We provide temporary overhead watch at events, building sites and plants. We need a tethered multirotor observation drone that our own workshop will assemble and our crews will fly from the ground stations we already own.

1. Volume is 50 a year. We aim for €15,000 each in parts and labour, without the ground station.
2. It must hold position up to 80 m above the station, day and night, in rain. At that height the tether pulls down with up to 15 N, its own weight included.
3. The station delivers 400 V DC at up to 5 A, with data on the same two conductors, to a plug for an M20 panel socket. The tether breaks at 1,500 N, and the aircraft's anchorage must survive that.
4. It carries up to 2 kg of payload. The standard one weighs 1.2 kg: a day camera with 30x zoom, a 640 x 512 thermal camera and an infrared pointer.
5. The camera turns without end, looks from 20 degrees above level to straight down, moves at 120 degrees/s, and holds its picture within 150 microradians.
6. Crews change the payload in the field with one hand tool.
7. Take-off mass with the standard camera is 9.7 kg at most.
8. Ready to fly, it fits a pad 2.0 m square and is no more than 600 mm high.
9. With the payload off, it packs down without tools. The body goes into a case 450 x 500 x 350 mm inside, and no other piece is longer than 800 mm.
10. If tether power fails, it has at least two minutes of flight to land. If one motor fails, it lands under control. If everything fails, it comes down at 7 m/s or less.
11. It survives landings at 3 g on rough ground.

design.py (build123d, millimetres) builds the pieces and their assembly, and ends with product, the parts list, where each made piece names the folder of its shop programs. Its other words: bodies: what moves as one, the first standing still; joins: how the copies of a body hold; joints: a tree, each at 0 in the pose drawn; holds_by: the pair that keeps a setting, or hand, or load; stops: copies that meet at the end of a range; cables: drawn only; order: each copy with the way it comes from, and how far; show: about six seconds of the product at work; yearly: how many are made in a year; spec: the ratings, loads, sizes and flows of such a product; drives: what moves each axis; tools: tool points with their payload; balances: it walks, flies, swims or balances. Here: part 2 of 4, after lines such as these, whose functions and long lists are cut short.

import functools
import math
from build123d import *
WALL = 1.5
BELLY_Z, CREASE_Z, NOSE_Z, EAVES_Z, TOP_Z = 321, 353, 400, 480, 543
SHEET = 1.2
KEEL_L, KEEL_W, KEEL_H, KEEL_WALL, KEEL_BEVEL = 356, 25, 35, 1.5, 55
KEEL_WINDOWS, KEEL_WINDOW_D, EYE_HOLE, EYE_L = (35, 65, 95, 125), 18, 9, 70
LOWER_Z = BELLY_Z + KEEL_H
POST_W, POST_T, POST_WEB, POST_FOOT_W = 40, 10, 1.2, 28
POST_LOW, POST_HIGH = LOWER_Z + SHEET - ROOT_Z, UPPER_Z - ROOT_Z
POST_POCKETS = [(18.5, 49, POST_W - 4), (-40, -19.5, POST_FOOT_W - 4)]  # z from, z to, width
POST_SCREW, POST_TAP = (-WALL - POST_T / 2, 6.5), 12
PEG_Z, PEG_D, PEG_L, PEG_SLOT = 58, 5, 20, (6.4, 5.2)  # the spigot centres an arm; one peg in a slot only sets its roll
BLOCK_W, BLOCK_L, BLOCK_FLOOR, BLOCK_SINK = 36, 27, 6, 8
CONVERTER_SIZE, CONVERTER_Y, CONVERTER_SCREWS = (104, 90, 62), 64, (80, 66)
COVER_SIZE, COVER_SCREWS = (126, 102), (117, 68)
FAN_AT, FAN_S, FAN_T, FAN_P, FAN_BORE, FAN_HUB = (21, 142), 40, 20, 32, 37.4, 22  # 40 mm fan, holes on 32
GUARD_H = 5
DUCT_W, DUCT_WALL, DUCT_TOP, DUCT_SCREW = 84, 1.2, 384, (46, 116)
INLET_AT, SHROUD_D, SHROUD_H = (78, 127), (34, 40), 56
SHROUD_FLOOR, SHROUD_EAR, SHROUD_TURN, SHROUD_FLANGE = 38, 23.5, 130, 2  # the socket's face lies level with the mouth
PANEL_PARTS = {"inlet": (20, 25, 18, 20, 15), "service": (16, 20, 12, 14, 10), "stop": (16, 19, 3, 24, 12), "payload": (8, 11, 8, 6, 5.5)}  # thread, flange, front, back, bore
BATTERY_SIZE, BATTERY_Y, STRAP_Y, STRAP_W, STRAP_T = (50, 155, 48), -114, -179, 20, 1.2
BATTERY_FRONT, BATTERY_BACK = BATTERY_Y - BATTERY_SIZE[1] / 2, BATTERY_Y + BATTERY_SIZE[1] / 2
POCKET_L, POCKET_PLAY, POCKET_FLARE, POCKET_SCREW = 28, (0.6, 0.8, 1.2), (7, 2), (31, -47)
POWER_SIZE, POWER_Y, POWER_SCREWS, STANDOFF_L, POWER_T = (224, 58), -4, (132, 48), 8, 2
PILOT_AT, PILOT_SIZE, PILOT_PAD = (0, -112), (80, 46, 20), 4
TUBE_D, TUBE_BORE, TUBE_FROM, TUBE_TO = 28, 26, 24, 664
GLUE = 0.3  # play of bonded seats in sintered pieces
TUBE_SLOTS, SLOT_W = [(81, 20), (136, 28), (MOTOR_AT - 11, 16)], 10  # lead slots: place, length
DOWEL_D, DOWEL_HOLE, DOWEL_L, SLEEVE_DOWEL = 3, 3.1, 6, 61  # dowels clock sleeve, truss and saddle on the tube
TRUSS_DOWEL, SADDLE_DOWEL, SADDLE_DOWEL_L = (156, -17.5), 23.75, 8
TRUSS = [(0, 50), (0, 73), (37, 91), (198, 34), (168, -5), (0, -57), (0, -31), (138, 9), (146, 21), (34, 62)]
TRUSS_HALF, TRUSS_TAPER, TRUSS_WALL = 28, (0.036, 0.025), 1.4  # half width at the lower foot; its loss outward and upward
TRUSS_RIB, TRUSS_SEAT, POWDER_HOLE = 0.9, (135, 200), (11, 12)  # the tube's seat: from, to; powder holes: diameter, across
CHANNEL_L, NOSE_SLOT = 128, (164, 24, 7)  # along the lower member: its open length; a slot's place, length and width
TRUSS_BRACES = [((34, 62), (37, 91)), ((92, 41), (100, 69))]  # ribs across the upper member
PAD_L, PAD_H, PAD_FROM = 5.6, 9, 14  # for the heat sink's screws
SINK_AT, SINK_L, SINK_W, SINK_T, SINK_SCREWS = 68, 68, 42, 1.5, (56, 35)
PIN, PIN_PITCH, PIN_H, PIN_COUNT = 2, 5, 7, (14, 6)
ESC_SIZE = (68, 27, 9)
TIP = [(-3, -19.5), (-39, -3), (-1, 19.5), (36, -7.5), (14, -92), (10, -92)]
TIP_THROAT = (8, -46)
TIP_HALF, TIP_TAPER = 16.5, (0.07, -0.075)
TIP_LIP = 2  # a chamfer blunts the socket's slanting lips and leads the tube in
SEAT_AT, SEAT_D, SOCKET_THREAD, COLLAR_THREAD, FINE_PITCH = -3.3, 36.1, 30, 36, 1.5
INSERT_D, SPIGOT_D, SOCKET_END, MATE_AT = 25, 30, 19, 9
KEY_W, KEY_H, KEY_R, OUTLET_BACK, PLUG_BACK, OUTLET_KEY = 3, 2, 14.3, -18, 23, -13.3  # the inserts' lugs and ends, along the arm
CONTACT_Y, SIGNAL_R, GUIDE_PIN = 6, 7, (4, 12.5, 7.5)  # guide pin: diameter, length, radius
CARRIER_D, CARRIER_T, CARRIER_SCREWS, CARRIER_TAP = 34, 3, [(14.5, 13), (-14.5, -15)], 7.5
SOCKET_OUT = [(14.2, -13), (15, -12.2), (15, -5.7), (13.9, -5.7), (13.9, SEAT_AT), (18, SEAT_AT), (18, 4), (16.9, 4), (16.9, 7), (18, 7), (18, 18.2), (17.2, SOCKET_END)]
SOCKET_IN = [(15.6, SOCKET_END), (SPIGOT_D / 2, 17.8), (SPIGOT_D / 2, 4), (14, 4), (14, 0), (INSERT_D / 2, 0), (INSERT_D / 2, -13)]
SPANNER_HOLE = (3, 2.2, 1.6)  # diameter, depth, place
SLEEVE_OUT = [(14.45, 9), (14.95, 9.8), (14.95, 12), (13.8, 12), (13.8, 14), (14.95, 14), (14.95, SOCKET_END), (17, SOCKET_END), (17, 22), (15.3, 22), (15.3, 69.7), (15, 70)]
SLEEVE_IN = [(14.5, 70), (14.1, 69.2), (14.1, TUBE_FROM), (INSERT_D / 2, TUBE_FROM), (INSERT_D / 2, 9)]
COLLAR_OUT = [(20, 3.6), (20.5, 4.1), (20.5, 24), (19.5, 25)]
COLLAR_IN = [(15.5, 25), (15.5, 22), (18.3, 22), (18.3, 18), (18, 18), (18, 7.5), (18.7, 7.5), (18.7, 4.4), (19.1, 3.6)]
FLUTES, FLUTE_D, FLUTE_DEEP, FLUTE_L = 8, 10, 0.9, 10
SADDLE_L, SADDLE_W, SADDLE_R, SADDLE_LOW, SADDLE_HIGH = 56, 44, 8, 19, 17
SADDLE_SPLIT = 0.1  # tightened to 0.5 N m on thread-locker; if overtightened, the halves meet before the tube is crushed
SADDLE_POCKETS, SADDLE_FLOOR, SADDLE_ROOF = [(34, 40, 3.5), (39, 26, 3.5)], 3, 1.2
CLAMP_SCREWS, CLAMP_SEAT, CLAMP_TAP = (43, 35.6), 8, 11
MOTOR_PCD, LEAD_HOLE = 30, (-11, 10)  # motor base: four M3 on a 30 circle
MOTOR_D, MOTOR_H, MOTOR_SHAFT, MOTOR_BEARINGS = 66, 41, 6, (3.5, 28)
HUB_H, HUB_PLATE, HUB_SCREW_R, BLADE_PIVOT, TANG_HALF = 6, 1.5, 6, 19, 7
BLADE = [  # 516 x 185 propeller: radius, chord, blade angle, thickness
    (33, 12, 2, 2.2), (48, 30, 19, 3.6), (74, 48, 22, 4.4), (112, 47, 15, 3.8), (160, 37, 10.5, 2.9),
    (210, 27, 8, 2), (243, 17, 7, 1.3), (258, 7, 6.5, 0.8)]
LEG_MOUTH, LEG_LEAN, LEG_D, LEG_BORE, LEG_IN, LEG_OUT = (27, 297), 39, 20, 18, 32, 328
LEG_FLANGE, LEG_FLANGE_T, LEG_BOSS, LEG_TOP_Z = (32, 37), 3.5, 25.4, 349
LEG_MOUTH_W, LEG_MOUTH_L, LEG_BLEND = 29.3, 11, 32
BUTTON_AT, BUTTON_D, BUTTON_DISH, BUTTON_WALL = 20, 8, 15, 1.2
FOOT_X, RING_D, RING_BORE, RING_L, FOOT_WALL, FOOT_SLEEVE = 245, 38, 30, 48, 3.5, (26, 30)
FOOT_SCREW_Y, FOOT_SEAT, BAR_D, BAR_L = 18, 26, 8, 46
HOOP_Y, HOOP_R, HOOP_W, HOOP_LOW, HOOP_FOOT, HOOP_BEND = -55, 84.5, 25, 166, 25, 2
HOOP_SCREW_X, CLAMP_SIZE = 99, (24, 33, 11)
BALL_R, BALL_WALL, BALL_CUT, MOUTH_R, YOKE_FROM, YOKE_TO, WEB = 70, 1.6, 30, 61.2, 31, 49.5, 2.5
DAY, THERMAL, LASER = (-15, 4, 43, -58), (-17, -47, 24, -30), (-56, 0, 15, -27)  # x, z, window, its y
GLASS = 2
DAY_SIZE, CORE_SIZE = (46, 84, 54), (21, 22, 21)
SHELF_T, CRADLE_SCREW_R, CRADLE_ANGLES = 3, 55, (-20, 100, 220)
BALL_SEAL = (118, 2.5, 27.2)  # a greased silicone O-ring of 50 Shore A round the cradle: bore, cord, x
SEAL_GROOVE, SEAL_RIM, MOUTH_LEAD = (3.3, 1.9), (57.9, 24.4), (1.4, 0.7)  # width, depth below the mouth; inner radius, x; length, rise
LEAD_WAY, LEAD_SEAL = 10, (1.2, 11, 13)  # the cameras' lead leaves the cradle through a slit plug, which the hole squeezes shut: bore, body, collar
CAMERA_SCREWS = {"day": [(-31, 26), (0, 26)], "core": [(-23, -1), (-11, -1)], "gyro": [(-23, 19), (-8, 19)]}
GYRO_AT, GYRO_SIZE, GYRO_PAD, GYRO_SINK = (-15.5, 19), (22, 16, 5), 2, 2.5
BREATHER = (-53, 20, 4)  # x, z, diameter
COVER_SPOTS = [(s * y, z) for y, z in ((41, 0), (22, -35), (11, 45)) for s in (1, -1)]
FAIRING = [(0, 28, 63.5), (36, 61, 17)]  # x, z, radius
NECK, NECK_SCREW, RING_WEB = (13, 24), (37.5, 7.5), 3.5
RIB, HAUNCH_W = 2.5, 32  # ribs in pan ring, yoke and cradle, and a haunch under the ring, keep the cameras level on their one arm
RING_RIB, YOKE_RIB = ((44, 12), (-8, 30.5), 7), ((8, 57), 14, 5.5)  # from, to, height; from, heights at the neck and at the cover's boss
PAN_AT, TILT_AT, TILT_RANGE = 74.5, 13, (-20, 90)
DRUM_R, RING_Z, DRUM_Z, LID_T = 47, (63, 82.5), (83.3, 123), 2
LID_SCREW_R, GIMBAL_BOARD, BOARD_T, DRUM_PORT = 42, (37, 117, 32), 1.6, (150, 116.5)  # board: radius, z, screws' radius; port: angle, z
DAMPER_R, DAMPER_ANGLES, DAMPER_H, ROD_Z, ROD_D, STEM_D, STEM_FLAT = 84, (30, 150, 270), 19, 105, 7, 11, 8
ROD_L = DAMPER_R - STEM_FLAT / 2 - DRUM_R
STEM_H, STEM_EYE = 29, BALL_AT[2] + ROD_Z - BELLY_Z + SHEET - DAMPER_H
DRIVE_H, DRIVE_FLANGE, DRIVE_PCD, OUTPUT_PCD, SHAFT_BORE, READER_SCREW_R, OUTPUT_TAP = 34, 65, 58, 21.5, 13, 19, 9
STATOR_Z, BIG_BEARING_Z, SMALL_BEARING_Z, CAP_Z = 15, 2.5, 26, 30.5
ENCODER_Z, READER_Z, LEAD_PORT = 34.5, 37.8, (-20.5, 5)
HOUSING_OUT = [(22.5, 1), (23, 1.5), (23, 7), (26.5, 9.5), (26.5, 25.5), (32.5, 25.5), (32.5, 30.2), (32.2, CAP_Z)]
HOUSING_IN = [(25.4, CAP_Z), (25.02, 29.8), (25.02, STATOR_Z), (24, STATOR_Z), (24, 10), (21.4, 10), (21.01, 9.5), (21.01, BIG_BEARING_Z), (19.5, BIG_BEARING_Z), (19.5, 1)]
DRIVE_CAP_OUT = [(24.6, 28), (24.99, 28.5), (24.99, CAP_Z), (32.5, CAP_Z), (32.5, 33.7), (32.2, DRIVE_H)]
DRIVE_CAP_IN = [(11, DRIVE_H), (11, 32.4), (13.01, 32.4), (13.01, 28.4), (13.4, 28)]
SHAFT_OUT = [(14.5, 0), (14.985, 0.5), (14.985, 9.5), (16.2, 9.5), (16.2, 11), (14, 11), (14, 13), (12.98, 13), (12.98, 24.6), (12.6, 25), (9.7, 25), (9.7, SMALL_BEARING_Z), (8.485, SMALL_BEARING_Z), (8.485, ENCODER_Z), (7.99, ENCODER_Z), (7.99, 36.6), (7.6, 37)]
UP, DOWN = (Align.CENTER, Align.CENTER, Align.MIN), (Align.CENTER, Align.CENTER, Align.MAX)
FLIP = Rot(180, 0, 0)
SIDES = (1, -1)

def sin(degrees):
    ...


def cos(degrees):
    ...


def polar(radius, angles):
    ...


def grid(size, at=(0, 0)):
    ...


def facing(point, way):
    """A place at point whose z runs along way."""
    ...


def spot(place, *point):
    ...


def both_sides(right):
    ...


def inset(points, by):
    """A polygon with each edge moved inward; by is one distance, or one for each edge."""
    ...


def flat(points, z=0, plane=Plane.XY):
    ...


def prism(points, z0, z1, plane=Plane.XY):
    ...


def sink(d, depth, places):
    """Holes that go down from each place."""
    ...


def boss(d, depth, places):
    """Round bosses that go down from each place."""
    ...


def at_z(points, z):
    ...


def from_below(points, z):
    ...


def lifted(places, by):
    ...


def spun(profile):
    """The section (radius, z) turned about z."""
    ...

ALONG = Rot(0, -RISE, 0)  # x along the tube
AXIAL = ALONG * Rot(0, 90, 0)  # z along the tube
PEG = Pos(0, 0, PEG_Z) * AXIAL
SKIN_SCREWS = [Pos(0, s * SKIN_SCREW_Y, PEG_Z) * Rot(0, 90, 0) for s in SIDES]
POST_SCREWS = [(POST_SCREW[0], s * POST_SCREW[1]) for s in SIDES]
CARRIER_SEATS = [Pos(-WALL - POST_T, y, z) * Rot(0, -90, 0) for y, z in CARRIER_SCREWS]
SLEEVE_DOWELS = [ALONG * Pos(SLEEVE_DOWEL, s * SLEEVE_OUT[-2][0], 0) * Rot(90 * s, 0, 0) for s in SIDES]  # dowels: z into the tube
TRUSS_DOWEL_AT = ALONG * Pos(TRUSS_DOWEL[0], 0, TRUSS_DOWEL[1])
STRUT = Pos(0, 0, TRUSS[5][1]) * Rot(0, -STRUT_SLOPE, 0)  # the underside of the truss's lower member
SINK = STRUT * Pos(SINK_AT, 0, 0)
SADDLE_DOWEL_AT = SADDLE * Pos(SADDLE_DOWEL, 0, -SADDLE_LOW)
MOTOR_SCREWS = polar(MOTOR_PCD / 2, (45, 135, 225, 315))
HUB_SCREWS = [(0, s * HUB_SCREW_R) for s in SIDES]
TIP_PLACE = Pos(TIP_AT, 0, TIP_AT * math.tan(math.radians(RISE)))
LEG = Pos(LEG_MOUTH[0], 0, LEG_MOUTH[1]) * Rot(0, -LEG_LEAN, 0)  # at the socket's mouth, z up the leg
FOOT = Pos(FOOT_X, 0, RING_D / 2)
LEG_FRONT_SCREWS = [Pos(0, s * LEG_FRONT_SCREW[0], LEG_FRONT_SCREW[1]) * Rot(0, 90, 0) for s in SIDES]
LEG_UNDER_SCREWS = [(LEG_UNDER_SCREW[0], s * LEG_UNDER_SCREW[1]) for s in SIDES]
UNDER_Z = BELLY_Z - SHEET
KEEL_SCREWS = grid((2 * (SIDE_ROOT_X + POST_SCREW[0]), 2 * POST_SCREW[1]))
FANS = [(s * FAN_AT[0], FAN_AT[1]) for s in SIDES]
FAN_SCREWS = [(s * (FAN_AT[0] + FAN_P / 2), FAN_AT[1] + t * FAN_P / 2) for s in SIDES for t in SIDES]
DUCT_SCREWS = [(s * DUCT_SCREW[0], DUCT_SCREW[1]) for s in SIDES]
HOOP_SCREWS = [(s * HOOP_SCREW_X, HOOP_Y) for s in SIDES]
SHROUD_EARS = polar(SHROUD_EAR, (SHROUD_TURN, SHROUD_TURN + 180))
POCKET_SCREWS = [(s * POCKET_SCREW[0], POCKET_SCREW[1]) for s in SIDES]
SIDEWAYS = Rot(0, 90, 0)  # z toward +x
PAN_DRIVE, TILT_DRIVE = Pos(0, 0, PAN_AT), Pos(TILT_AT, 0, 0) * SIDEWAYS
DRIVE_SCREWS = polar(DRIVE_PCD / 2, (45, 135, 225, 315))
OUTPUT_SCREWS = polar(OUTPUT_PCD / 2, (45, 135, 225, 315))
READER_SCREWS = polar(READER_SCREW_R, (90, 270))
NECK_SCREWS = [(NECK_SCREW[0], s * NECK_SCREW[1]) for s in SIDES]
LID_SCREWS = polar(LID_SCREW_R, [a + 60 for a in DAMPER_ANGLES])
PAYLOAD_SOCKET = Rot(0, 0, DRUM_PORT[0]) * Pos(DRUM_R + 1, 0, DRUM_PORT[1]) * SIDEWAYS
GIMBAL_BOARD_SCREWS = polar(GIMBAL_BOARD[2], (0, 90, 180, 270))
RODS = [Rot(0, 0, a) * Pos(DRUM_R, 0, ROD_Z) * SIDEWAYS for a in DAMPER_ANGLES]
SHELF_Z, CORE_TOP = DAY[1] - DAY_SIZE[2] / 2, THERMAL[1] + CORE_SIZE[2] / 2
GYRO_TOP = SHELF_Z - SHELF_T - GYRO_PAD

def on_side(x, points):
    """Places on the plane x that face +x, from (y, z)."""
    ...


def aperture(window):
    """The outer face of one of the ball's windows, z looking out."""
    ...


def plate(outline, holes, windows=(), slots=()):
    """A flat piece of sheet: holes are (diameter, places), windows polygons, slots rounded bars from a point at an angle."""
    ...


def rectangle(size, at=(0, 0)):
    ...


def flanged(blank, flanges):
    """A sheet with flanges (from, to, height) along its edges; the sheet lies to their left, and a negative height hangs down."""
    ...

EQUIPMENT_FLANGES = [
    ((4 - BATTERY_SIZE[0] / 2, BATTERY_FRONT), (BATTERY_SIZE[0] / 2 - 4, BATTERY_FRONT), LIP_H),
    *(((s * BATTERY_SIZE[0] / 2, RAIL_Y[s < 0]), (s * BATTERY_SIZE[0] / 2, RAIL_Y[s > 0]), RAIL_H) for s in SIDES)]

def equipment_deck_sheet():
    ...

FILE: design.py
def make_equipment_deck():
    """Carries battery, power board and parachute; the battery runs between two rails and drops behind a lip"""
    return flanged(equipment_deck_sheet(), EQUIPMENT_FLANGES)


def make_battery_pocket():
    """Takes the battery's inner end and stops it short of the power board; z = 0 on the deck"""
    half, end, top = BATTERY_SIZE[0] / 2 + POCKET_PLAY[0], BATTERY_BACK + POCKET_PLAY[1], BATTERY_SIZE[2] + POCKET_PLAY[2]
    mouth, (flare, wider) = end - POCKET_L, POCKET_FLARE
    section = lambda grow, y, low=0: flat(both_sides([(half + grow, low), (half + grow, top + grow)]), -y, Plane.XZ)
    with BuildPart() as pocket:
        loft([section(SHEET + wider, mouth), section(SHEET, mouth + flare), section(SHEET, end + WALL)], ruled=True)
        boss(9, 8, from_below(POCKET_SCREWS, 0))
        loft([section(wider, mouth, -1), section(0, mouth + flare, -1), section(0, end, -1)], ruled=True, mode=Mode.SUBTRACT)
        sink(1.7, 7, from_below(POCKET_SCREWS, 0))
    return pocket.part


def make_converter_tray():
    return plate(rectangle(COVER_SIZE), [(3.4, grid(COVER_SCREWS) + grid(CONVERTER_SCREWS))])


def make_keel():
    """Carries the tether's pull from the eye to the two side posts"""
    back = KEEL_H * math.tan(math.radians(KEEL_BEVEL))
    with BuildPart() as keel:
        with BuildSketch(Plane.YZ):
            Rectangle(KEEL_W, KEEL_H)
            Rectangle(KEEL_W - 2 * KEEL_WALL, KEEL_H - 2 * KEEL_WALL, mode=Mode.SUBTRACT)
        extrude(amount=KEEL_L / 2, both=True)
        with BuildSketch(Plane.XZ):
            add(flat(both_sides([(KEEL_L / 2 - back, -KEEL_H / 2), (KEEL_L / 2, KEEL_H / 2)])))
            with Locations(*[(s * x, 0) for x in KEEL_WINDOWS for s in SIDES]):
                Circle(KEEL_WINDOW_D / 2, mode=Mode.SUBTRACT)
        extrude(amount=KEEL_W, both=True, mode=Mode.INTERSECT)
        sink(EYE_HOLE, KEEL_H, [Pos(0, 0, KEEL_H / 2)])
        sink(4.5, KEEL_H, at_z(KEEL_SCREWS, KEEL_H / 2))
    return keel.part


def post_outline():
    """Across and up; the foot is narrower than the head."""
    return both_sides([(POST_FOOT_W / 2, POST_LOW), (POST_FOOT_W / 2, -34), (POST_W / 2, -16), (POST_W / 2, POST_HIGH)])


def make_root_post():
    """Stands between the decks and takes one arm"""
    back = -WALL - POST_T
    with BuildPart() as post:
        add(prism(post_outline(), back, -WALL, Plane.YZ))
        with BuildSketch(Plane.YZ.offset(back)):
            for low, high, width in POST_POCKETS:
                with Locations((0, (low + high) / 2)):
                    RectangleRounded(width, high - low, 3.5)
        extrude(amount=POST_T - POST_WEB, mode=Mode.SUBTRACT)
        sink(SEAT_D, 8, [AXIAL * Pos(0, 0, SEAT_AT + 8)])
        sink(SOCKET_THREAD, 20, [AXIAL])
        with BuildSketch(Plane(PEG)):
            SlotOverall(*PEG_SLOT)
        extrude(amount=-20, mode=Mode.SUBTRACT)
        sink(3, CARRIER_TAP, CARRIER_SEATS)
        sink(3, 20, SKIN_SCREWS)
        sink(4, POST_TAP, at_z(POST_SCREWS, POST_HIGH) + from_below(POST_SCREWS, POST_LOW))
    return post.part


def make_outlet_carrier():
    """Keys the arm's outlet to the post, however the socket's thread has stopped. The outlet floats in it by a degree"""
    back, tail = -WALL - POST_T, SOCKET_OUT[0][1]
    (y0, z0), (y1, z1) = CARRIER_SCREWS
    with BuildPart() as carrier:
        boss(CARRIER_D, 10, [AXIAL * Pos(0, 0, OUTLET_BACK) * FLIP])
        split(bisect_by=Plane.YZ.offset(back), keep=Keep.BOTTOM)
        with BuildSketch(Plane.YZ.offset(back)):
            with Locations(((y0 + y1) / 2, (z0 + z1) / 2)):
                SlotCenterToCenter(math.dist(*CARRIER_SCREWS), 9, rotation=math.degrees(math.atan2(z0 - z1, y0 - y1)))
        extrude(amount=-CARRIER_T)
        sink(SOCKET_THREAD + 1, 10, [AXIAL * Pos(0, 0, tail - 0.3) * FLIP])
        sink(INSERT_D + 0.5, 20, [AXIAL])
        with Locations(AXIAL * Pos(0, 0, OUTLET_KEY - KEY_H)):
            Box(2 * KEY_R + 0.8, KEY_W + 0.4, KEY_H + 1, align=UP, mode=Mode.SUBTRACT)
        sink(3.2, CARRIER_T, lifted(CARRIER_SEATS, CARRIER_T))
    return carrier.part


def make_leg_block():
    """Fills the corner between belly plate and lower deck, behind the leg socket"""
    front, back = -WALL, -WALL - BLOCK_L
    with BuildPart() as block:
        with BuildSketch(Plane.XZ):
            Polygon((back, 0), (front, 0), (front, KEEL_H), (front - POST_T, KEEL_H), (front - POST_T, BLOCK_FLOOR), (back, BLOCK_FLOOR), align=None)
        extrude(amount=BLOCK_W / 2, both=True)
        sink(4.5, KEEL_H, from_below(POST_SCREWS, 0))
        sink(7.5, BLOCK_SINK, from_below(POST_SCREWS, 0))
        sink(4, BLOCK_FLOOR, from_below(LEG_UNDER_SCREWS, 0))
        sink(4, 20, [Pos(0, 0, -BELLY_Z) * screw for screw in LEG_FRONT_SCREWS])
    return block.part


def make_fan_guard():
    """z runs down from the belly plate."""
    with BuildPart() as guard:
        with BuildSketch():
            RectangleRounded(2 * FAN_AT[0] + FAN_S + 4, FAN_S + 4, 5)
        extrude(amount=GUARD_H)
        fans = [(x, 0) for x, y in FANS]
        sink(FAN_BORE, GUARD_H, at_z(fans, GUARD_H))
        with BuildSketch(Plane.XY.offset(GUARD_H - 2)):
            with Locations(*fans):
                Circle(13.5)
                Circle(11.5, mode=Mode.SUBTRACT)
                Circle(6)
                Rectangle(FAN_BORE + 1, 2, rotation=45)
                Rectangle(FAN_BORE + 1, 2, rotation=-45)
        extrude(amount=2)
        screws = at_z([(x, y - FAN_AT[1]) for x, y in FAN_SCREWS], GUARD_H)
        sink(4.5, GUARD_H, screws)
    return guard.part


def make_air_duct():
    """Turns the fans' air forward into the converter's fins"""
    mouth, front, back = CONVERTER_Y + CONVERTER_SIZE[1] / 2 + 1, FAN_AT[1] - FAN_S / 2 - 1, FAN_AT[1] + FAN_S / 2 - 0.5
    low, floor, half = BELLY_Z + FAN_T + 0.5, LOWER_Z + SHEET, DUCT_W / 2
    section = [(front, low), (back, low), (back, floor + 3), (front + 8, DUCT_TOP), (mouth, DUCT_TOP), (mouth, floor), (front, floor)]
    with BuildPart() as duct:
        add(prism(section, -half, half, Plane.YZ))
        boss(7.6, 6, from_below(DUCT_SCREWS, floor))
        with Locations(*[(s * half, DUCT_SCREW[1], floor) for s in SIDES]):
            Box(2 * DUCT_WALL, 6, 6, align=UP)
        add(prism(inset(section, [-1, DUCT_WALL, DUCT_WALL, DUCT_WALL, -1, DUCT_WALL, DUCT_WALL]), DUCT_WALL - half, half - DUCT_WALL, Plane.YZ), mode=Mode.SUBTRACT)
        sink(1.7, 6, from_below(DUCT_SCREWS, floor))
    return duct.part


def make_tether_shroud():
    """Holds the tether's socket at its mouth, so that fingers reach the plug's sleeve; a hexagon keeps the socket's nut. z runs down."""
    top, mouth, floor = SHROUD_D[0] / 2, SHROUD_D[1] / 2, SHROUD_FLOOR - SHROUD_FLANGE
    with BuildPart() as shroud:
        spun([(top - WALL, 0), (top, 0), (top, 12), (mouth, SHROUD_H), (mouth - WALL, SHROUD_H), (top - WALL, 12)])
        boss(2 * top + 1, SHROUD_FLANGE + 3, [Pos(0, 0, SHROUD_FLOOR)])
        with BuildSketch(Plane.XY.offset(floor)):
            RegularPolygon(12.2, 6, major_radius=False)
        extrude(amount=-3, mode=Mode.SUBTRACT)
        sink(20.3, SHROUD_FLANGE, [Pos(0, 0, SHROUD_FLOOR)])
        with BuildSketch():
            SlotCenterToCenter(2 * SHROUD_EAR, 10, rotation=-SHROUD_TURN)
            Circle(top - WALL / 2, mode=Mode.SUBTRACT)
        extrude(amount=SHROUD_FLANGE)
        sink(3.4, SHROUD_FLANGE, at_z([(x, -y) for x, y in SHROUD_EARS], SHROUD_FLANGE))
    return shroud.part


def make_hoop():
    """A flat band that fends the tether off the camera; z = 0 at the belly plate."""
    centre, middle, bend = HOOP_LOW + HOOP_R - UNDER_Z, HOOP_R - SHEET / 2, HOOP_BEND + SHEET / 2
    with BuildPart() as hoop:
        with BuildSketch(Plane.XZ):
            with BuildLine():
                FilletPolyline((HOOP_R + HOOP_FOOT, -SHEET / 2), (middle, -SHEET / 2), (middle, centre), radius=bend)
                mirror(about=Plane.YZ)
                ThreePointArc((middle, centre), (0, centre - middle), (-middle, centre))
            trace(line_width=SHEET)
        extrude(amount=HOOP_W / 2, both=True)
        sink(4.5, SHEET, at_z([(x, 0) for x, y in HOOP_SCREWS], 0))
    return hoop.part


CLAMP_CHANNEL = (HOOP_W + 0.6, SHEET - 0.5)  # shallower than the band, so that the screw squeezes it


def make_hoop_clamp():
    with BuildPart() as clamp:
        with BuildSketch():
            RectangleRounded(*CLAMP_SIZE[:2], 3)
        extrude(amount=-CLAMP_SIZE[2])
        Box(CLAMP_SIZE[0], *CLAMP_CHANNEL, align=DOWN, mode=Mode.SUBTRACT)
        sink(4.5, CLAMP_SIZE[2], [Pos()])
    return clamp.part


def make_pilot_pad():
    """Keeps the rotors' shaking from the autopilot"""
    with BuildPart() as pad:
        with BuildSketch():
            RectangleRounded(PILOT_SIZE[0] - 4, PILOT_SIZE[1] - 4, 4)
        extrude(amount=PILOT_PAD)
    return pad.part


def make_power_board():
    """Joins converter and battery, and feeds the arms and the low rails"""
    with BuildPart() as board:
        with BuildSketch():
            RectangleRounded(*POWER_SIZE, 3)
        extrude(amount=POWER_T)
        sink(3.2, POWER_T, at_z(grid(POWER_SCREWS), POWER_T))
    return board.part


# ======================================================================== arms
def wedge(half, taper, origin, reach=260):
    """What lies between two cheeks that close in along x and z from a half width at origin."""
    with BuildPart() as between:
        with Locations((origin[0], 0, origin[1])):
            Box(2 * reach, 4 * half + 80, 2 * reach)
        for s in SIDES:
            split(bisect_by=Plane((origin[0], s * half, origin[1]), z_dir=(taper[0], s, taper[1])), keep=Keep.BOTTOM)
    return between.part


def across_truss(points, half=TRUSS_HALF + 2):
    """A profile in x and z that runs right across the truss."""
    return prism(points, -half, half, Plane.XZ)


def in_side_view(place, points):
    return [(p.X, p.Z) for p in (spot(place, x, 0, z) for x, z in points)]


def truss_room():
    """The hollow of the truss, with the ribs, seats and pads left standing in it"""
    with BuildPart() as room:
        add(across_truss(inset(TRUSS, TRUSS_WALL)))
        add(across_truss(in_side_view(STRUT, [(2, -1), (CHANNEL_L, -1), (CHANNEL_L, 3), (2.9, 3)])))
        add(wedge(TRUSS_HALF - TRUSS_WALL, TRUSS_TAPER, TRUSS[5]), mode=Mode.INTERSECT)
        add(across_truss(in_side_view(ALONG, rectangle((240, 100), (100, 50))), TRUSS_RIB / 2), mode=Mode.SUBTRACT)  # web of the upper member
        for a, b in TRUSS_BRACES:
            with BuildSketch(Plane(((a[0] + b[0]) / 2, 0, (a[1] + b[1]) / 2), (0, 1, 0), (b[1] - a[1], 0, a[0] - b[0]))):
                Rectangle(2 * TRUSS_HALF, math.dist(a, b))
                with Locations(*[(s * POWDER_HOLE[1], 0) for s in SIDES]):
                    Circle(POWDER_HOLE[0] / 2, mode=Mode.SUBTRACT)
            extrude(amount=TRUSS_RIB / 2, both=True, mode=Mode.SUBTRACT)
        sink(TUBE_D + 2 * WALL, TRUSS_SEAT[1] - TRUSS_SEAT[0], [AXIAL * Pos(0, 0, TRUSS_SEAT[1])])
        sink(DOWEL_D + 4, 4, [TRUSS_DOWEL_AT * FLIP])
        sink(PEG_D + 4, PEG_L / 2 + 3, [PEG * Pos(0, 0, PEG_L / 2 + 2)])
        with Locations(*[SINK * Pos(i * SINK_SCREWS[0] / 2, j * (PAD_FROM + 8), SINK_T) for i in SIDES for j in SIDES]):
            Box(PAD_L, 16, PAD_H, align=UP, mode=Mode.SUBTRACT)
    return room.part


def make_truss():
    """One hollow piece, bonded and dowelled on the tube; the lower member is a channel for the controller."""
    with BuildPart() as truss:
        add(across_truss(TRUSS))
        add(wedge(TRUSS_HALF, TRUSS_TAPER, TRUSS[5]), mode=Mode.INTERSECT)
        fillet([e for e in truss.edges() if abs(e.center().Y) > 10 and e.length > 100 and e.center().Z > 55], 2)
        add(truss_room(), mode=Mode.SUBTRACT)
        sink(TUBE_D + GLUE, 160, [AXIAL * Pos(0, 0, 220)])
        sink(PEG_D + GLUE / 2, PEG_L / 2 + 1, [PEG * Pos(0, 0, PEG_L / 2)])
        sink(DOWEL_HOLE, DOWEL_L, [TRUSS_DOWEL_AT * FLIP])
        with Locations(ALONG * Pos(TUBE_SLOTS[1][0] + TUBE_SLOTS[1][1] / 2, 0, -TUBE_D / 2)):  # lead way
            Box(83, SLOT_W + 2, 8, align=(Align.MAX, Align.CENTER, Align.CENTER), mode=Mode.SUBTRACT)
        with BuildSketch(Plane(STRUT * Pos(NOSE_SLOT[0], 0, 0))):
            SlotOverall(*NOSE_SLOT[1:], rotation=90)
        extrude(amount=TRUSS_WALL + 0.2, mode=Mode.SUBTRACT)
        sink(7, 4, lifted(SKIN_SCREWS, 3.5))  # clear the shell's screws, and let the powder out
        sink(2.3, PAD_H + 2, [SINK * Pos(x, y, SINK_T - 1) * FLIP for x, y in grid(SINK_SCREWS)])
    return truss.part


def make_guard_tip():
    """Hollow and open toward the outside, with a blind socket for the tube."""
    chin, nose, peak, beak, toe, heel = TIP
    with BuildPart() as hollow:
        with BuildSketch(Plane.XZ):
            with BuildLine():
                Polyline((chin[0] + 3, chin[1]), (4.5, -16), (2.5, peak[1] - 4.6), (beak[0] - 2.6, beak[1] - 0.2), (40, beak[1] - 3), (40, toe[1] + 2), (heel[0] + WALL, toe[1] + 2))
                ThreePointArc((heel[0] + WALL, toe[1] + 2), (TIP_THROAT[0] + WALL, TIP_THROAT[1]), (chin[0] + 3, chin[1]))
            make_face()
        extrude(amount=25, both=True)
        add(wedge(TIP_HALF - WALL, TIP_TAPER, (-5, -4)), mode=Mode.INTERSECT)
    with BuildPart() as tip:
        with BuildSketch(Plane.XZ):
            with BuildLine():
                Polyline(*TIP)
                ThreePointArc(heel, TIP_THROAT, chin)
            make_face()
        extrude(amount=25, both=True)
        add(wedge(TIP_HALF, TIP_TAPER, (-5, -4)), mode=Mode.INTERSECT)
        add(hollow.part, mode=Mode.SUBTRACT)
        sink(TUBE_D + GLUE, 60, [TIP_PLACE.inverse() * AXIAL * Pos(0, 0, TUBE_TO)])
        chamfer(tip.edges(Select.LAST).filter_by(GeomType.ELLIPSE), TIP_LIP)
    return tip.part


def make_arm_socket():
    """Screws into the post, and takes the sleeve's spigot and the collar."""
    with BuildPart() as socket:
        spun(SOCKET_OUT + SOCKET_IN)
        sink(*SPANNER_HOLE[:2], [Rot(0, 0, a) * Pos(COLLAR_THREAD / 2, 0, SPANNER_HOLE[2]) * SIDEWAYS for a in (0, 180)])  # blind, for a hook spanner
    return socket.part

def make_arm_sleeve():
    with BuildPart() as sleeve:
        spun(SLEEVE_OUT + SLEEVE_IN)
        with Locations((0, 0, MATE_AT)):  # for the plug's lugs
            Box(SPIGOT_D + 2, KEY_W, KEY_H, align=UP, mode=Mode.SUBTRACT)
        sink(DOWEL_HOLE, DOWEL_L, [AXIAL.inverse() * dowel * FLIP for dowel in SLEEVE_DOWELS])
    return sleeve.part


FLUTE_R = COLLAR_OUT[1][0] + FLUTE_D / 2 - FLUTE_DEEP


def make_arm_collar():
    with BuildPart() as collar:
        spun(COLLAR_OUT + COLLAR_IN)
        sink(FLUTE_D, FLUTE_L, at_z(polar(FLUTE_R, range(0, 360, 360 // FLUTES)), COLLAR_OUT[-1][1]))
    return collar.part


def saddle_half(height, floor):
    """From the split down; the tube's axis is x."""
    with BuildPart() as half:
        with BuildSketch(Plane.XY.offset(-SADDLE_SPLIT)):
            RectangleRounded(SADDLE_L, SADDLE_W, SADDLE_R)
        extrude(amount=SADDLE_SPLIT - height)
        with BuildSketch():
            for pocket in SADDLE_POCKETS:
                RectangleRounded(*pocket)
        extrude(amount=floor - height, mode=Mode.SUBTRACT)
        Cylinder(TUBE_D / 2, SADDLE_L, rotation=(0, 90, 0), mode=Mode.SUBTRACT)
    return half.part


def make_saddle():
    with BuildPart() as saddle:
        add(saddle_half(SADDLE_LOW, SADDLE_FLOOR))
        sink(3, CLAMP_TAP, at_z(grid(CLAMP_SCREWS), -SADDLE_SPLIT))
        sink(3.4, SADDLE_LOW, at_z(MOTOR_SCREWS, 0))
        sink(LEAD_HOLE[1], SADDLE_LOW, [Pos(LEAD_HOLE[0], 0, 0)])
        sink(DOWEL_HOLE, SADDLE_LOW, [Pos(SADDLE_DOWEL, 0, 0)])
    return saddle.part


def make_saddle_cap():
    with BuildPart() as cap:
        add(saddle_half(SADDLE_HIGH, SADDLE_ROOF))
        sink(3.4, SADDLE_HIGH, at_z(grid(CLAMP_SCREWS), 0))
        sink(6, SADDLE_HIGH - CLAMP_SEAT, from_below(grid(CLAMP_SCREWS), -SADDLE_HIGH))
    return cap.part


def make_heat_sink():
    """Its pins hang in the rotor's wash."""
    with BuildPart() as heat_sink:
        with BuildSketch():
            RectangleRounded(SINK_L, SINK_W, 3)
            with Locations(*grid(SINK_SCREWS)):
                Circle(1.6, mode=Mode.SUBTRACT)
        extrude(amount=SINK_T)
        with BuildSketch():
            with GridLocations(PIN_PITCH, PIN_PITCH, *PIN_COUNT):
                Rectangle(PIN, PIN)
        extrude(amount=-PIN_H)
    return heat_sink.part


def make_arm_tube():
    with BuildPart() as tube:
        with BuildSketch(Plane.YZ.offset(TUBE_FROM)):
            Circle(TUBE_D / 2)
            Circle(TUBE_BORE / 2, mode=Mode.SUBTRACT)
        extrude(amount=TUBE_TO - TUBE_FROM)
        with BuildSketch():
            for x, length in TUBE_SLOTS:
                with Locations((x, 0)):
                    SlotOverall(length, SLOT_W)
        extrude(amount=-TUBE_D, mode=Mode.SUBTRACT)
        sink(DOWEL_HOLE, SADDLE_DOWEL_L, [ALONG.inverse() * dowel * FLIP for dowel in (*SLEEVE_DOWELS, TRUSS_DOWEL_AT, SADDLE_DOWEL_AT)])
    return tube.part


CONTACTS = [(3.5, polar(CONTACT_Y, (90, 270))), (1, polar(SIGNAL_R, (155, 180, 205)))]  # plus and minus; command, its ground and telemetry


def make_arm_outlet():
    d, length, at = GUIDE_PIN
    with BuildPart() as outlet:
        boss(INSERT_D - 0.1, MATE_AT - 0.1 - OUTLET_BACK, [Pos(0, 0, MATE_AT - 0.1)])
        with Locations((0, 0, OUTLET_KEY)):
            Box(2 * KEY_R, KEY_W - 0.1, KEY_H, align=DOWN)
        sink(d + 0.1, length + 1, [Pos(at, 0, MATE_AT)])
        for d, places in CONTACTS:
            sink(d + 0.1, 8, at_z(places, MATE_AT))
        chamfer(outlet.faces().sort_by(Axis.Z)[-1].edges(), 0.4)
    return outlet.part


def make_arm_plug():
    """Its guide pin enters first and turns the outlet into line. On a socket of the other hand it butts before the collar's thread can catch."""
    d, length, at = GUIDE_PIN
    with BuildPart() as plug:
        boss(INSERT_D - 0.1, PLUG_BACK - MATE_AT, [Pos(0, 0, PLUG_BACK)])
        with Locations((0, 0, MATE_AT)):
            Box(2 * KEY_R, KEY_W - 0.1, KEY_H, align=UP)
        boss(d, length, [Pos(at, 0, MATE_AT)])
        chamfer(plug.faces().sort_by(Axis.Z)[0].edges(), 1)
        for d, places in CONTACTS:
            boss(d, 7, at_z(places, MATE_AT))
    return plug.part


def make_speed_controller():
    length, width, height = ESC_SIZE
    with BuildPart() as esc:
        Box(length, width, height, align=UP)
        fillet(esc.edges().filter_by(Axis.X).group_by(Axis.Z)[-1], 2)
        boss(10, 18, [Pos(-length / 2, s * 6, 2.5) * SIDEWAYS * Pos(0, 0, -0.5) for s in SIDES])  # capacitors
        boss(6, 17, [Pos(length / 2 + 16, y, 3.5) * SIDEWAYS for y in (-9, 0, 9)])  # phase plugs
    return esc.part


def side_slots(count, z, length, height, turn=0):
    for k in range(count):
        way = (cos(turn + 360 * k / count), sin(turn + 360 * k / count), 0)
        extrude(Plane((way[0] * 22, way[1] * 22, z), (-way[1], way[0], 0), way) * Face(Wire.make_rect(length, height).fillet_2d(height / 2 - 0.1, Wire.make_rect(length, height).vertices())), 14, dir=way, mode=Mode.SUBTRACT)


def make_motor_base():
    """z runs from the mounting face toward the propeller."""
    with BuildPart() as base:
        spun([(4, 0), (27.5, 0), (28, 2.5), (31.5, 9), (31.5, 10.5), (29.8, 10.5), (26, 3), (19, 3), (19, 5.5), (10, 5.5), (10, 33), (7.5, 33), (7.5, 28), (6.5, 28), (6.5, 8.5), (7.5, 8.5), (7.5, 3.5), (4, 3.5)])
        side_slots(4, 6.2, 17, 4, turn=40)
        sink(3, 5.5, from_below(MOTOR_SCREWS, 0))
    return base.part


def make_motor_stator():
    with BuildPart() as stator:
        with BuildSketch(Plane.XY.offset(14)):
            Circle(28)
            with PolarLocations(23, 18, start_angle=10):
                Rectangle(12, 1.4, mode=Mode.SUBTRACT)
            Circle(10, mode=Mode.SUBTRACT)
        extrude(amount=14)
        with Locations((0, 0, 21)), PolarLocations(21.5, 18):  # coils
            Box(9, 4.6, 19)
    return stator.part


def make_motor_bell():
    r = MOTOR_D / 2
    with BuildPart() as bell:
        spun([(0, 3.5), (MOTOR_SHAFT / 2, 3.5), (MOTOR_SHAFT / 2, 33.2), (4.2, 33.2), (4.2, 34), (9, 34), (9, 39), (28, 39), (30.6, 30), (30.6, 11), (r - 1, 11), (r, 13), (r, 27), (r - 1, 31),
              (r - 3, MOTOR_H - 0.6), (r - 3.6, MOTOR_H), (2, MOTOR_H), (2, MOTOR_H + 10), (0, MOTOR_H + 10)])
        side_slots(5, 35, 19, 7, turn=54)
        sink(11, 3, at_z(polar(20, range(18, 378, 72)), MOTOR_H))
        with Locations((0, 0, 21)), PolarLocations(29.7, 24):  # magnets
            Box(2.4, 6, 14)
        sink(3, 6, at_z(HUB_SCREWS, MOTOR_H))
    return bell.part


def make_propeller_hub():
    """Two plates, with a pivot for each blade and a block that the blades fold against."""
    with BuildPart() as hub:
        with BuildSketch(Plane.XY, Plane.XY.offset(HUB_H - HUB_PLATE)):
            SlotCenterToCenter(2 * BLADE_PIVOT, 18)
        extrude(amount=HUB_PLATE)
        Box(2 * (BLADE_PIVOT - TANG_HALF), 18, HUB_H, align=UP)
        boss(4, HUB_H, at_z([(s * BLADE_PIVOT, 0) for s in SIDES], HUB_H))
        sink(4.05, HUB_H, [Pos(0, 0, HUB_H)])
        sink(3.2, HUB_H, at_z(HUB_SCREWS, HUB_H))
    return hub.part


def aerofoil(row, hand):
    """A cambered section with a blunt trailing edge."""
    radius, chord, angle, depth = row
    lead, camber = (0.5 * chord, 0) if row == BLADE[0] else (0.3 * chord, 0.035 * chord)

    def point(t, side, bulge):
        h = 4 * camber * t * (1 - t) * 4 / 3 + side * bulge
        return (radius - BLADE_PIVOT, hand * (lead - t * chord * cos(angle) - h * sin(angle)), t * chord * sin(angle) - h * cos(angle) - 0.2)

    back, face = ([point(0, s, 0), point(0.02, s, 0.7 * depth), point(0.5, s, 0.6 * depth), point(1, s, 0.2)] for s in SIDES)
    return Wire([Edge.make_bezier(*back), Edge.make_line(back[-1], face[-1]), Edge.make_bezier(*reversed(face))])


def make_blade(hand=1):
    """From its pivot out along x; it leads toward +y, or -y for the other hand, and lifts toward -z."""
    thick = HUB_H - 2 * HUB_PLATE
    with BuildPart() as blade:
        add(Solid.make_loft([aerofoil(row, hand) for row in BLADE]))
        with BuildSketch(Plane.XY.offset(-thick / 2)):
            with Locations((4.5, 0)):
                SlotCenterToCenter(9, 2 * TANG_HALF - 0.1)
            Polygon((9, 0), (18, -4), (18, 4), align=None)
            Circle(2.03, mode=Mode.SUBTRACT)
        extrude(amount=thick)
    return blade.part


# ======================================================================== legs
def make_leg_socket():
    """An angle that wraps the corner of the body, with the leg's bore and a gusset; z = 0 on the floor."""
    length, width = LEG_FLANGE
    low = UNDER_Z - LEG_FLANGE_T
    with BuildPart() as socket:
        with BuildSketch(Plane(LEG)) as section:
            Rectangle(LEG_BOSS, LEG_BOSS + 1)
            chamfer(section.vertices(), 5.5)
        extrude(amount=75)
        for z, width_there in ((0, LEG_MOUTH_W), (LEG_MOUTH_L, LEG_MOUTH_W), (LEG_BLEND, LEG_BOSS - 1)):  # the mouth takes the leg's leverage
            with BuildSketch(Plane(LEG).offset(z)) as section:
                Rectangle(width_there, width_there)
                chamfer(section.vertices(), width_there / 4)
        loft(ruled=True)
        add(prism([(-length, low), (14, LEG_MOUTH[1] - 10), (19, LEG_MOUTH[1] - 6), (3, low)], -3.5, 3.5, Plane.XZ))
        add(prism([(-length, low), (0, low - 8), (3, low)], -8.5, 8.5, Plane.XZ))  # backs the flange up to its screws
        add(prism([(-length, low), (LEG_FLANGE_T, low), (LEG_FLANGE_T, LEG_TOP_Z), (-length, LEG_TOP_Z)], -width / 2, width / 2, Plane.XZ))
        add(prism([(-80, UNDER_Z), (0, UNDER_Z), (0, LEG_TOP_Z), (40, LEG_TOP_Z), (40, 400), (-80, 400)], -30, 30, Plane.XZ), mode=Mode.SUBTRACT)
        fillet([e for e in socket.edges().filter_by(Axis.X) if abs(e.center().Z - LEG_TOP_Z) < 0.1 and abs(e.center().Y) > width / 2 - 0.1], 4)
        sink(LEG_D + 0.3, LEG_IN, [LEG * FLIP])
        with Locations(LEG):
            Cone(LEG_D / 2 + 0.9, LEG_D / 2, 0.9, align=UP, mode=Mode.SUBTRACT)
        button = LEG * Pos(LEG_D / 2 + 0.15 + BUTTON_WALL, 0, BUTTON_AT + 0.25) * SIDEWAYS
        sink(BUTTON_D + 0.5, 6, [button])  # the button bears on its lower edge
        with Locations(button):  # a dish for the fingertip
            Cone(BUTTON_DISH / 2 - 2, BUTTON_DISH / 2 + 2, 4, align=UP, mode=Mode.SUBTRACT)
        sink(4.5, 4, [screw * Pos(0, 0, LEG_FLANGE_T) for screw in LEG_FRONT_SCREWS])
        sink(8.4, 20, [screw * Pos(0, 0, LEG_FLANGE_T + 20) for screw in LEG_FRONT_SCREWS])
        sink(4.5, LEG_FLANGE_T, at_z(LEG_UNDER_SCREWS, UNDER_Z))
        sink(6, 8, [Pos(-6, -4, low - 8) * Rot(90, 0, 0)])  # lashing eye
    return socket.part


def make_leg_tube():
    with BuildPart() as tube:
        boss(LEG_D, LEG_IN + LEG_OUT, [Pos(0, 0, LEG_IN)])
        sink(LEG_BORE, LEG_IN + LEG_OUT, [Pos(0, 0, LEG_IN)])
        sink(BUTTON_D + 0.3, 6, [Pos(LEG_D / 2, 0, BUTTON_AT) * SIDEWAYS])
    return tube.part


def make_snap_button():
    """The tube's axis is x, the button points up z."""
    seat = math.sqrt(LEG_BORE ** 2 - 10 ** 2) / 2 - 0.05
    with BuildPart() as clip:
        with BuildSketch(Plane.XZ):
            with BuildLine():
                FilletPolyline((6, seat - 0.3), (-6, seat - 0.3), (-35.7, 2.4), (-35.7, -2.4), (-6, 0.3 - seat), (6, 0.3 - seat), radius=1.8)
            trace(line_width=0.6)
        extrude(amount=5, both=True)
        boss(BUTTON_D, LEG_D / 2 + 3.8 - seat, [Pos(0, 0, LEG_D / 2 + 3.8)])
        fillet(clip.faces().sort_by(Axis.Z)[-1].edges(), 2.4)
    return clip.part


FOOT_SCREWS = [(0, s * FOOT_SCREW_Y) for s in SIDES]


def make_foot():
    """A saddle over the rubber ring, whose axis is y, with the leg's sleeve."""
    r, sleeve = RING_D / 2 + FOOT_WALL, FOOT.inverse() * LEG * Pos(0, 0, FOOT_SLEEVE[1] - LEG_OUT)
    with BuildPart() as foot:
        Cylinder(r, RING_L, rotation=(90, 0, 0))
        add(prism(both_sides([(RING_L / 2 - 8, -3), (RING_L / 2, 3), (RING_L / 2, r + 1)]), -r, r, Plane.YZ), mode=Mode.INTERSECT)
        for s in SIDES:  # ribs
            add(prism([(-14, 14), (r - 1, 3), (r - 3, 19), (8, 27), (-6, 29)], s * 10 - 1.5, s * 10 + 1.5, Plane.XZ))
        boss(FOOT_SLEEVE[0], FOOT_SLEEVE[1] + 12, [sleeve])
        boss(9, 8, at_z(FOOT_SCREWS, FOOT_SEAT))
        Cylinder(RING_D / 2, RING_L + 2, rotation=(90, 0, 0), mode=Mode.SUBTRACT)
        sink(LEG_D + GLUE, FOOT_SLEEVE[1], [sleeve])
        sink(3.4, 10, at_z(FOOT_SCREWS, FOOT_SEAT))
    return foot.part


def make_foot_ring():
    with BuildPart() as ring:
        Cylinder(RING_D / 2, RING_L, rotation=(90, 0, 0))
        Cylinder(RING_BORE / 2, RING_L, rotation=(90, 0, 0), mode=Mode.SUBTRACT)
        sink(3.4, 8, at_z(FOOT_SCREWS, RING_D / 2))
    return ring.part


def make_foot_bar():
    """Draws the ring up into the saddle"""
    with BuildPart() as bar:
        Cylinder(BAR_D / 2, BAR_L, rotation=(90, 0, 0))
        sink(3, BAR_D, at_z(FOOT_SCREWS, BAR_D / 2))
    return bar.part


# ======================================================================== camera gimbal
def globe(radius):
    """A ball whose poles lie on the tilt axis."""
    return Rot(90, 0, 0) * SIDEWAYS * Solid.make_sphere(radius)


def slab(x0, x1):
    return Pos(x0, -100, -100) * Solid.make_box(x1 - x0, 200, 200)


def round_tilt(profile, mode=Mode.ADD):
    """The section (x, radius) turned about the tilt axis."""
    revolve(flat(profile), Axis.X, mode=mode)


def rib(start, end, up, first, last):
    """A rib that stands on the line from start to end, with a height at each."""
    run = Vector(end) - Vector(start)
    add(prism([(0, 0), (run.length, 0), (run.length, last), (0, first)], -RIB / 2, RIB / 2, Plane(start, run, run.cross(Vector(up)))))


def day_recess(grow):
    x, z, d, y = DAY
    with BuildPart() as recess:
        with BuildSketch(Plane(aperture(DAY)).offset(-2 * grow)):
            RectangleRounded(d + 1 + 2 * grow, d + 1 + 2 * grow, d / 2 + grow)
        with BuildSketch(Plane(aperture(DAY)).offset(13)):
            with Locations((2, 0)):
                RectangleRounded(d + 7 + 2 * grow, d + 7 + 2 * grow, 17 + grow)
        loft()
    return recess.part


def thermal_recess(grow):
    """Flares upward and sideways, so that the ball doesn't cut the lens's view."""
    with BuildPart() as recess:
        for out, (top, low), (z0, z1), radius in ((-2 * grow, (13.5, 12.5), (-12.5, 12.5), 10), (36, (28, 15), (-13, 21), 6)):
            with BuildSketch(Plane(aperture(THERMAL)).offset(out)) as section:
                shift = 4 if out > 0 else 0
                Polygon((shift + top + grow, z1 + grow), (shift - top - grow, z1 + grow), (-low - grow, z0 - grow), (low + grow, z0 - grow), align=None)
                fillet(section.vertices(), radius + grow)
        loft()
    return recess.part


def make_camera_ball():
    screws = on_side(BALL_CUT - WEB, polar(CRADLE_SCREW_R, CRADLE_ANGLES))
    land, (rim_r, rim_x) = BALL_SEAL[2] - SEAL_GROOVE[0] / 2, (size - 0.3 for size in SEAL_RIM)
    with BuildPart() as room:
        add(globe(BALL_R - BALL_WALL))
        add(day_recess(BALL_WALL), mode=Mode.SUBTRACT)
        add(thermal_recess(BALL_WALL), mode=Mode.SUBTRACT)
        sink(LASER[2] + 3, 40, [aperture(LASER) * Pos(0, 0, 22)])
        for angle in CRADLE_ANGLES:
            with Locations(Rot(angle, 0, 0) * Pos(BALL_CUT - WEB - 4, CRADLE_SCREW_R + 6.5, 0)):
                Box(8, 20, 7, mode=Mode.SUBTRACT)
        round_tilt(rectangle((BALL_CUT - land, BALL_R - MOUTH_R), ((BALL_CUT + land) / 2, (BALL_R + MOUTH_R) / 2)), Mode.SUBTRACT)  # the seal's land
    with BuildPart() as ball:
        add(globe(BALL_R) & slab(-BALL_R - 1, BALL_CUT))
        add(room.part, mode=Mode.SUBTRACT)
        round_tilt([(rim_x, rim_r), (BALL_CUT, rim_r), (BALL_CUT, MOUTH_R + MOUTH_LEAD[1]), (BALL_CUT - MOUTH_LEAD[0], MOUTH_R), (rim_x, MOUTH_R)], Mode.SUBTRACT)  # room for the cradle's rim
        add(day_recess(0), mode=Mode.SUBTRACT)
        add(thermal_recess(0), mode=Mode.SUBTRACT)
        sink(LASER[2] + 0.6, 30, [aperture(LASER) * Pos(0, 0, 30)])
        for window in (DAY, THERMAL, LASER):
            sink(window[2] + GLUE, GLASS, [aperture(window)])
            sink(window[2] - 3 + GLUE, 20, [aperture(window)])
        sink(1.7, 7, screws)
        x, z, d = BREATHER
        outward = (x, -math.sqrt(BALL_R ** 2 - x * x - z * z), z)
        sink(d, 0.6, [facing(outward, outward)])  # for a breather patch, which is left out
        sink(1, 3, [facing(outward, outward)])
    return ball.part


def make_window(window):
    with BuildPart() as glass:
        Cylinder(window[2] / 2, GLASS, align=DOWN)
    return glass.part


def make_cradle():
    """Closes and seals the ball, dishes in round the tilt drive, and carries both cameras and the gyro"""
    floor, disc, cup = TILT_AT - SHELF_T, BALL_CUT - WEB, HOUSING_OUT[4][0] + 1.5
    (rim_r, rim_x), hole, edge, under = SEAL_RIM, LEAD_WAY / 2, MOUTH_R - 0.3, SHELF_Z - SHELF_T
    with BuildPart() as cradle:
        round_tilt([(floor, hole), (TILT_AT, hole), (TILT_AT, cup), (BALL_CUT, cup), (BALL_CUT, edge), (rim_x, edge), (rim_x, rim_r), (disc, rim_r), (disc, cup + 2), (floor, cup + 2)])
        round_tilt(rectangle(SEAL_GROOVE, (BALL_SEAL[2], MOUTH_R - SEAL_GROOVE[1] / 2)), Mode.SUBTRACT)
        with BuildSketch(Plane.XZ.offset(1)):  # a rib under the shelf
            Polygon((THERMAL[0], under), (THERMAL[0], CORE_TOP), (disc, CORE_TOP), (disc, -cup - 1), (floor + 1, -cup - 1), (floor + 1, under), align=None)
        extrude(amount=RIB / 2, both=True)
        add(prism([(-36, -18), (floor + 1, -18), (floor + 1, 18), (floor - 1, 18), (floor - 1, 31), (-36, 31)], SHELF_Z - SHELF_T, SHELF_Z))
        with Locations((THERMAL[0], -1, SHELF_Z - SHELF_T)):
            Box(CORE_SIZE[0], 12, SHELF_Z - SHELF_T - CORE_TOP, align=DOWN)
        with Locations((*GYRO_AT, GYRO_TOP)):
            Box(*GYRO_SIZE[:2], GYRO_PAD, align=UP)
        sink(2.4, SHELF_T + GYRO_PAD, at_z(CAMERA_SCREWS["gyro"], SHELF_Z))
        sink(4.6, GYRO_SINK, at_z(CAMERA_SCREWS["gyro"], SHELF_Z))
        with Locations((BALL_CUT + 3, 0, -50)):  # meets the yoke's stops
            Box(6, 6, 6)
        sink(2.4, SHELF_T, at_z(CAMERA_SCREWS["day"], SHELF_Z))
        sink(2.4, 15, at_z(CAMERA_SCREWS["core"], SHELF_Z))
        sink(4.6, 8.5, at_z(CAMERA_SCREWS["core"], SHELF_Z))
        sink(3.4, SHELF_T, [TILT_DRIVE * Pos(x, y, 0) for x, y in OUTPUT_SCREWS])
        sink(2.6, WEB, on_side(BALL_CUT, polar(CRADLE_SCREW_R, CRADLE_ANGLES)))
        sink(5, WEB - 2, on_side(BALL_CUT, polar(CRADLE_SCREW_R, CRADLE_ANGLES)))
    return cradle.part


def make_lead_seal():
    bore, body, collar = (d / 2 for d in LEAD_SEAL)
    with BuildPart() as seal:
        spun([(bore, 1), (body - 0.8, 1), (body, 0), (body, -SHELF_T), (collar, -SHELF_T), (collar, -SHELF_T - 1.5), (bore, -SHELF_T - 1.5)])
    return seal.part


@functools.cache
def yoke_body(by):
    """The ball's right side, with the fairing that rises to the pan ring."""
    with BuildPart() as body:
        for (x, z, r), top in zip(FAIRING, (0, 1)):
            with BuildSketch(Plane.XY.offset(z - top * by)):
                with Locations(Pos(x, 0) * Rot(0, 0, 180)):
                    Circle(r - by)
        loft()
        add(globe(BALL_R - by))
    return body.part


def make_yoke():
    web, ring = YOKE_TO - WEB, PAN_AT - RING_WEB
    screws = on_side(YOKE_TO, COVER_SPOTS)
    with BuildPart() as yoke:
        add(yoke_body(0) & slab(YOKE_FROM, YOKE_TO))
        add(yoke_body(BALL_WALL) & slab(YOKE_FROM - 1, web), mode=Mode.SUBTRACT)
        with BuildSketch(Plane.XY.offset(ring)):
            with Locations((YOKE_FROM + NECK[0] / 2, 0)):
                RectangleRounded(*NECK, 3)
        extrude(amount=-12.5)
        with Locations((web + 1, 0, FAIRING[1][1] - 1)):  # ties the neck to the web, clear of the cradle's screws
            Box(15, NECK[1] - 2, 7, align=(Align.MAX, Align.CENTER, Align.MAX))
        boss(6, 8, screws)
        (y, z), *heights = YOKE_RIB
        for s in SIDES:  # ribs from the neck, past the tilt drive's flange
            rib((web, s * y, z), (web, s * COVER_SPOTS[0][0], COVER_SPOTS[0][1]), (-1, 0, 0), *heights)
        for angle in (TILT_RANGE[0] - 10, TILT_RANGE[1] + 10):  # stops, a little beyond the controller's range
            with Locations(Rot(angle, 0, 0) * Pos(web - 7, 0, -46)):
                Box(14, 4, 9)
        sink(1.7, 8, screws)
        sink(48, WEB, on_side(YOKE_TO, [(0, 0)]))
        sink(3.4, WEB, [TILT_DRIVE * Pos(x, y, DRIVE_H + WEB) for x, y in DRIVE_SCREWS])
        sink(4, 7, at_z(NECK_SCREWS, ring))
        sink(8, 22, [Pos(NECK_SCREW[0] - 1, 0, ring)])  # lead way
        sink(12, WEB, on_side(YOKE_TO, [(0, 37)]))
    return yoke.part


def make_yoke_cover():
    screws = on_side(YOKE_TO + 2, COVER_SPOTS)
    with BuildPart() as room:
        add(yoke_body(WALL) & slab(YOKE_TO - 1, BALL_R))
        sink(7.6, 30, on_side(BALL_R, COVER_SPOTS))
    with BuildPart() as cover:
        add(yoke_body(0) & slab(YOKE_TO, BALL_R + 1))
        add(room.part, mode=Mode.SUBTRACT)
        sink(2.6, 3, screws)
        sink(4.8, 20, [screw * FLIP for screw in screws])
    return cover.part


def make_pan_ring():
    """Turns under the drum and carries the yoke."""
    low, high = RING_Z
    with BuildPart() as haunch:  # follows the ball, and clears the yoke's neck
        with Locations((0, 0, low)):
            Cylinder(DRUM_R - WALL, PAN_AT - low, align=UP)
            Box(DRUM_R, HAUNCH_W, PAN_AT - RING_WEB - low, align=(Align.MIN, Align.CENTER, Align.MIN), mode=Mode.INTERSECT)
        with Locations((YOKE_FROM - 0.3, 0, low)):
            Box(DRUM_R, NECK[1] + 0.6, PAN_AT - low, align=(Align.MIN, Align.CENTER, Align.MIN), mode=Mode.SUBTRACT)
        add(globe(BALL_R + 1.2), mode=Mode.SUBTRACT)
    with BuildPart() as ring:
        spun([(5, PAN_AT - RING_WEB), (DRUM_R - WALL, PAN_AT - RING_WEB), (DRUM_R - WALL, low), (DRUM_R, low), (DRUM_R, high), (DRUM_R - WALL, high), (DRUM_R - WALL, PAN_AT), (5, PAN_AT)])
        add(haunch.part)
        *ends, height = RING_RIB
        for s in SIDES:  # ribs from the yoke's neck, past the pan drive's housing
            rib(*((x, s * y, PAN_AT) for x, y in ends), (0, 0, 1), height, height)
        sink(3.4, RING_WEB, at_z(OUTPUT_SCREWS + NECK_SCREWS, PAN_AT))
        sink(6.4, PAN_AT - WEB - low, at_z(OUTPUT_SCREWS, PAN_AT - WEB))
        with BuildSketch(Plane.XY.offset(PAN_AT)):  # lead way
            with Locations((20, 0)):
                SlotOverall(41, 6.5)
        extrude(amount=low - PAN_AT, mode=Mode.SUBTRACT)
    return ring.part


def make_pan_drum():
    low, high = DRUM_Z
    web, inside = PAN_AT + DRIVE_H, DRUM_R - WALL
    with BuildPart() as drum:
        spun([(inside, low), (DRUM_R, low), (DRUM_R, high), (inside, high), (inside, web + WEB), (24, web + WEB), (24, web), (inside, web)])
        pilot = DRIVE_FLANGE / 2 + 0.1  # centres the drum on the drive
        spun([(pilot, web), (pilot, web - 1.5), (pilot + 0.5, web - 2), (pilot + WALL, web - 2), (pilot + WALL, web)])
        boss(11, 10, RODS)
        boss(12.6, 3.5, [PAYLOAD_SOCKET])
        boss(8, high - web, at_z(LID_SCREWS, high))
        boss(6, GIMBAL_BOARD[1] - web, at_z(GIMBAL_BOARD_SCREWS, GIMBAL_BOARD[1]))
        sink(5, 9, RODS)
        sink(1.7, 7, at_z(LID_SCREWS, high) + at_z(GIMBAL_BOARD_SCREWS, GIMBAL_BOARD[1]))
        sink(3.4, WEB, at_z(DRIVE_SCREWS, web + WEB))
        sink(PANEL_PARTS["payload"][0] + 0.2, 5, [PAYLOAD_SOCKET])
    return drum.part


def make_drum_lid():
    with BuildPart() as lid:
        Cylinder(DRUM_R, LID_T, align=UP)
        chamfer(lid.edges().sort_by(Axis.Z)[-1], 0.6)
        sink(2.6, LID_T, at_z(LID_SCREWS, LID_T))
    return lid.part


ROD_OUT = [(1.6, -7), (2, -6.6), (2, -1.5), (1.5, -1.5), (1.5, 0), (ROD_D / 2, 0), (ROD_D / 2, ROD_L - 0.3), (ROD_D / 2 - 0.3, ROD_L)]
ROD_TAP, STEM_TAP = 12, 10


def make_damper_rod():
    with BuildPart() as rod:
        spun([(0, ROD_OUT[0][1]), *ROD_OUT, (0, ROD_L)])
        sink(4, ROD_TAP, [Pos(0, 0, ROD_L)])
    return rod.part


def make_damper_post():
    with BuildPart() as post:
        Cylinder(STEM_D / 2, STEM_H, align=UP)
        Box(STEM_FLAT, STEM_D, STEM_H, align=UP, mode=Mode.INTERSECT)
        sink(4.5, STEM_D, on_side(STEM_D / 2, [(0, STEM_EYE)]))
        sink(4, STEM_TAP, [FLIP])
    return post.part


def make_damper():
    with BuildPart() as damper:
        spun([(0, -7), (2, -7), (2, 0), (10, 0), (10, 2), (9.5, 2), (6.5, DAMPER_H - 2), (7, DAMPER_H - 2), (7, DAMPER_H), (2, DAMPER_H), (2, DAMPER_H + 6), (0, DAMPER_H + 6)])
    return damper.part


def make_drive_housing():
    with BuildPart() as housing:
        spun(HOUSING_OUT + HOUSING_IN)
        sink(3, 5, at_z(DRIVE_SCREWS, CAP_Z))
    return housing.part


def make_drive_cap():
    with BuildPart() as cap:
        spun(DRIVE_CAP_OUT + DRIVE_CAP_IN)
        sink(3.4, 6, at_z(DRIVE_SCREWS, DRIVE_H))
        sink(2, 6, at_z(READER_SCREWS, DRIVE_H))
        sink(LEAD_PORT[1], 6, [Pos(LEAD_PORT[0], 0, DRIVE_H)])
    return cap.part


def make_drive_shaft():
    with BuildPart() as shaft:
        spun([*SHAFT_OUT, (SHAFT_BORE / 2, SHAFT_OUT[-1][1]), (SHAFT_BORE / 2, 0)])
        sink(3, OUTPUT_TAP, from_below(OUTPUT_SCREWS, 0))
    return shaft.part


def make_ring(bore, outside, width):
    with BuildPart() as ring:
        Cylinder(outside / 2, width, align=UP)
        Cylinder(bore / 2, width, align=UP, mode=Mode.SUBTRACT)
    return ring.part


def make_bearing_ring(bore, outside, width):
    with BuildPart() as ring:
        add(make_ring(bore, outside, width))
        chamfer(ring.edges().filter_by(GeomType.CIRCLE), 0.3)
    return ring.part


def make_lead_bush():
    with BuildPart() as bush:
        spun([(1.8, -6), (2.45, -6), (2.45, 0), (3.3, 0), (3.3, 0.8), (1.8, 0.8)])
    return bush.part
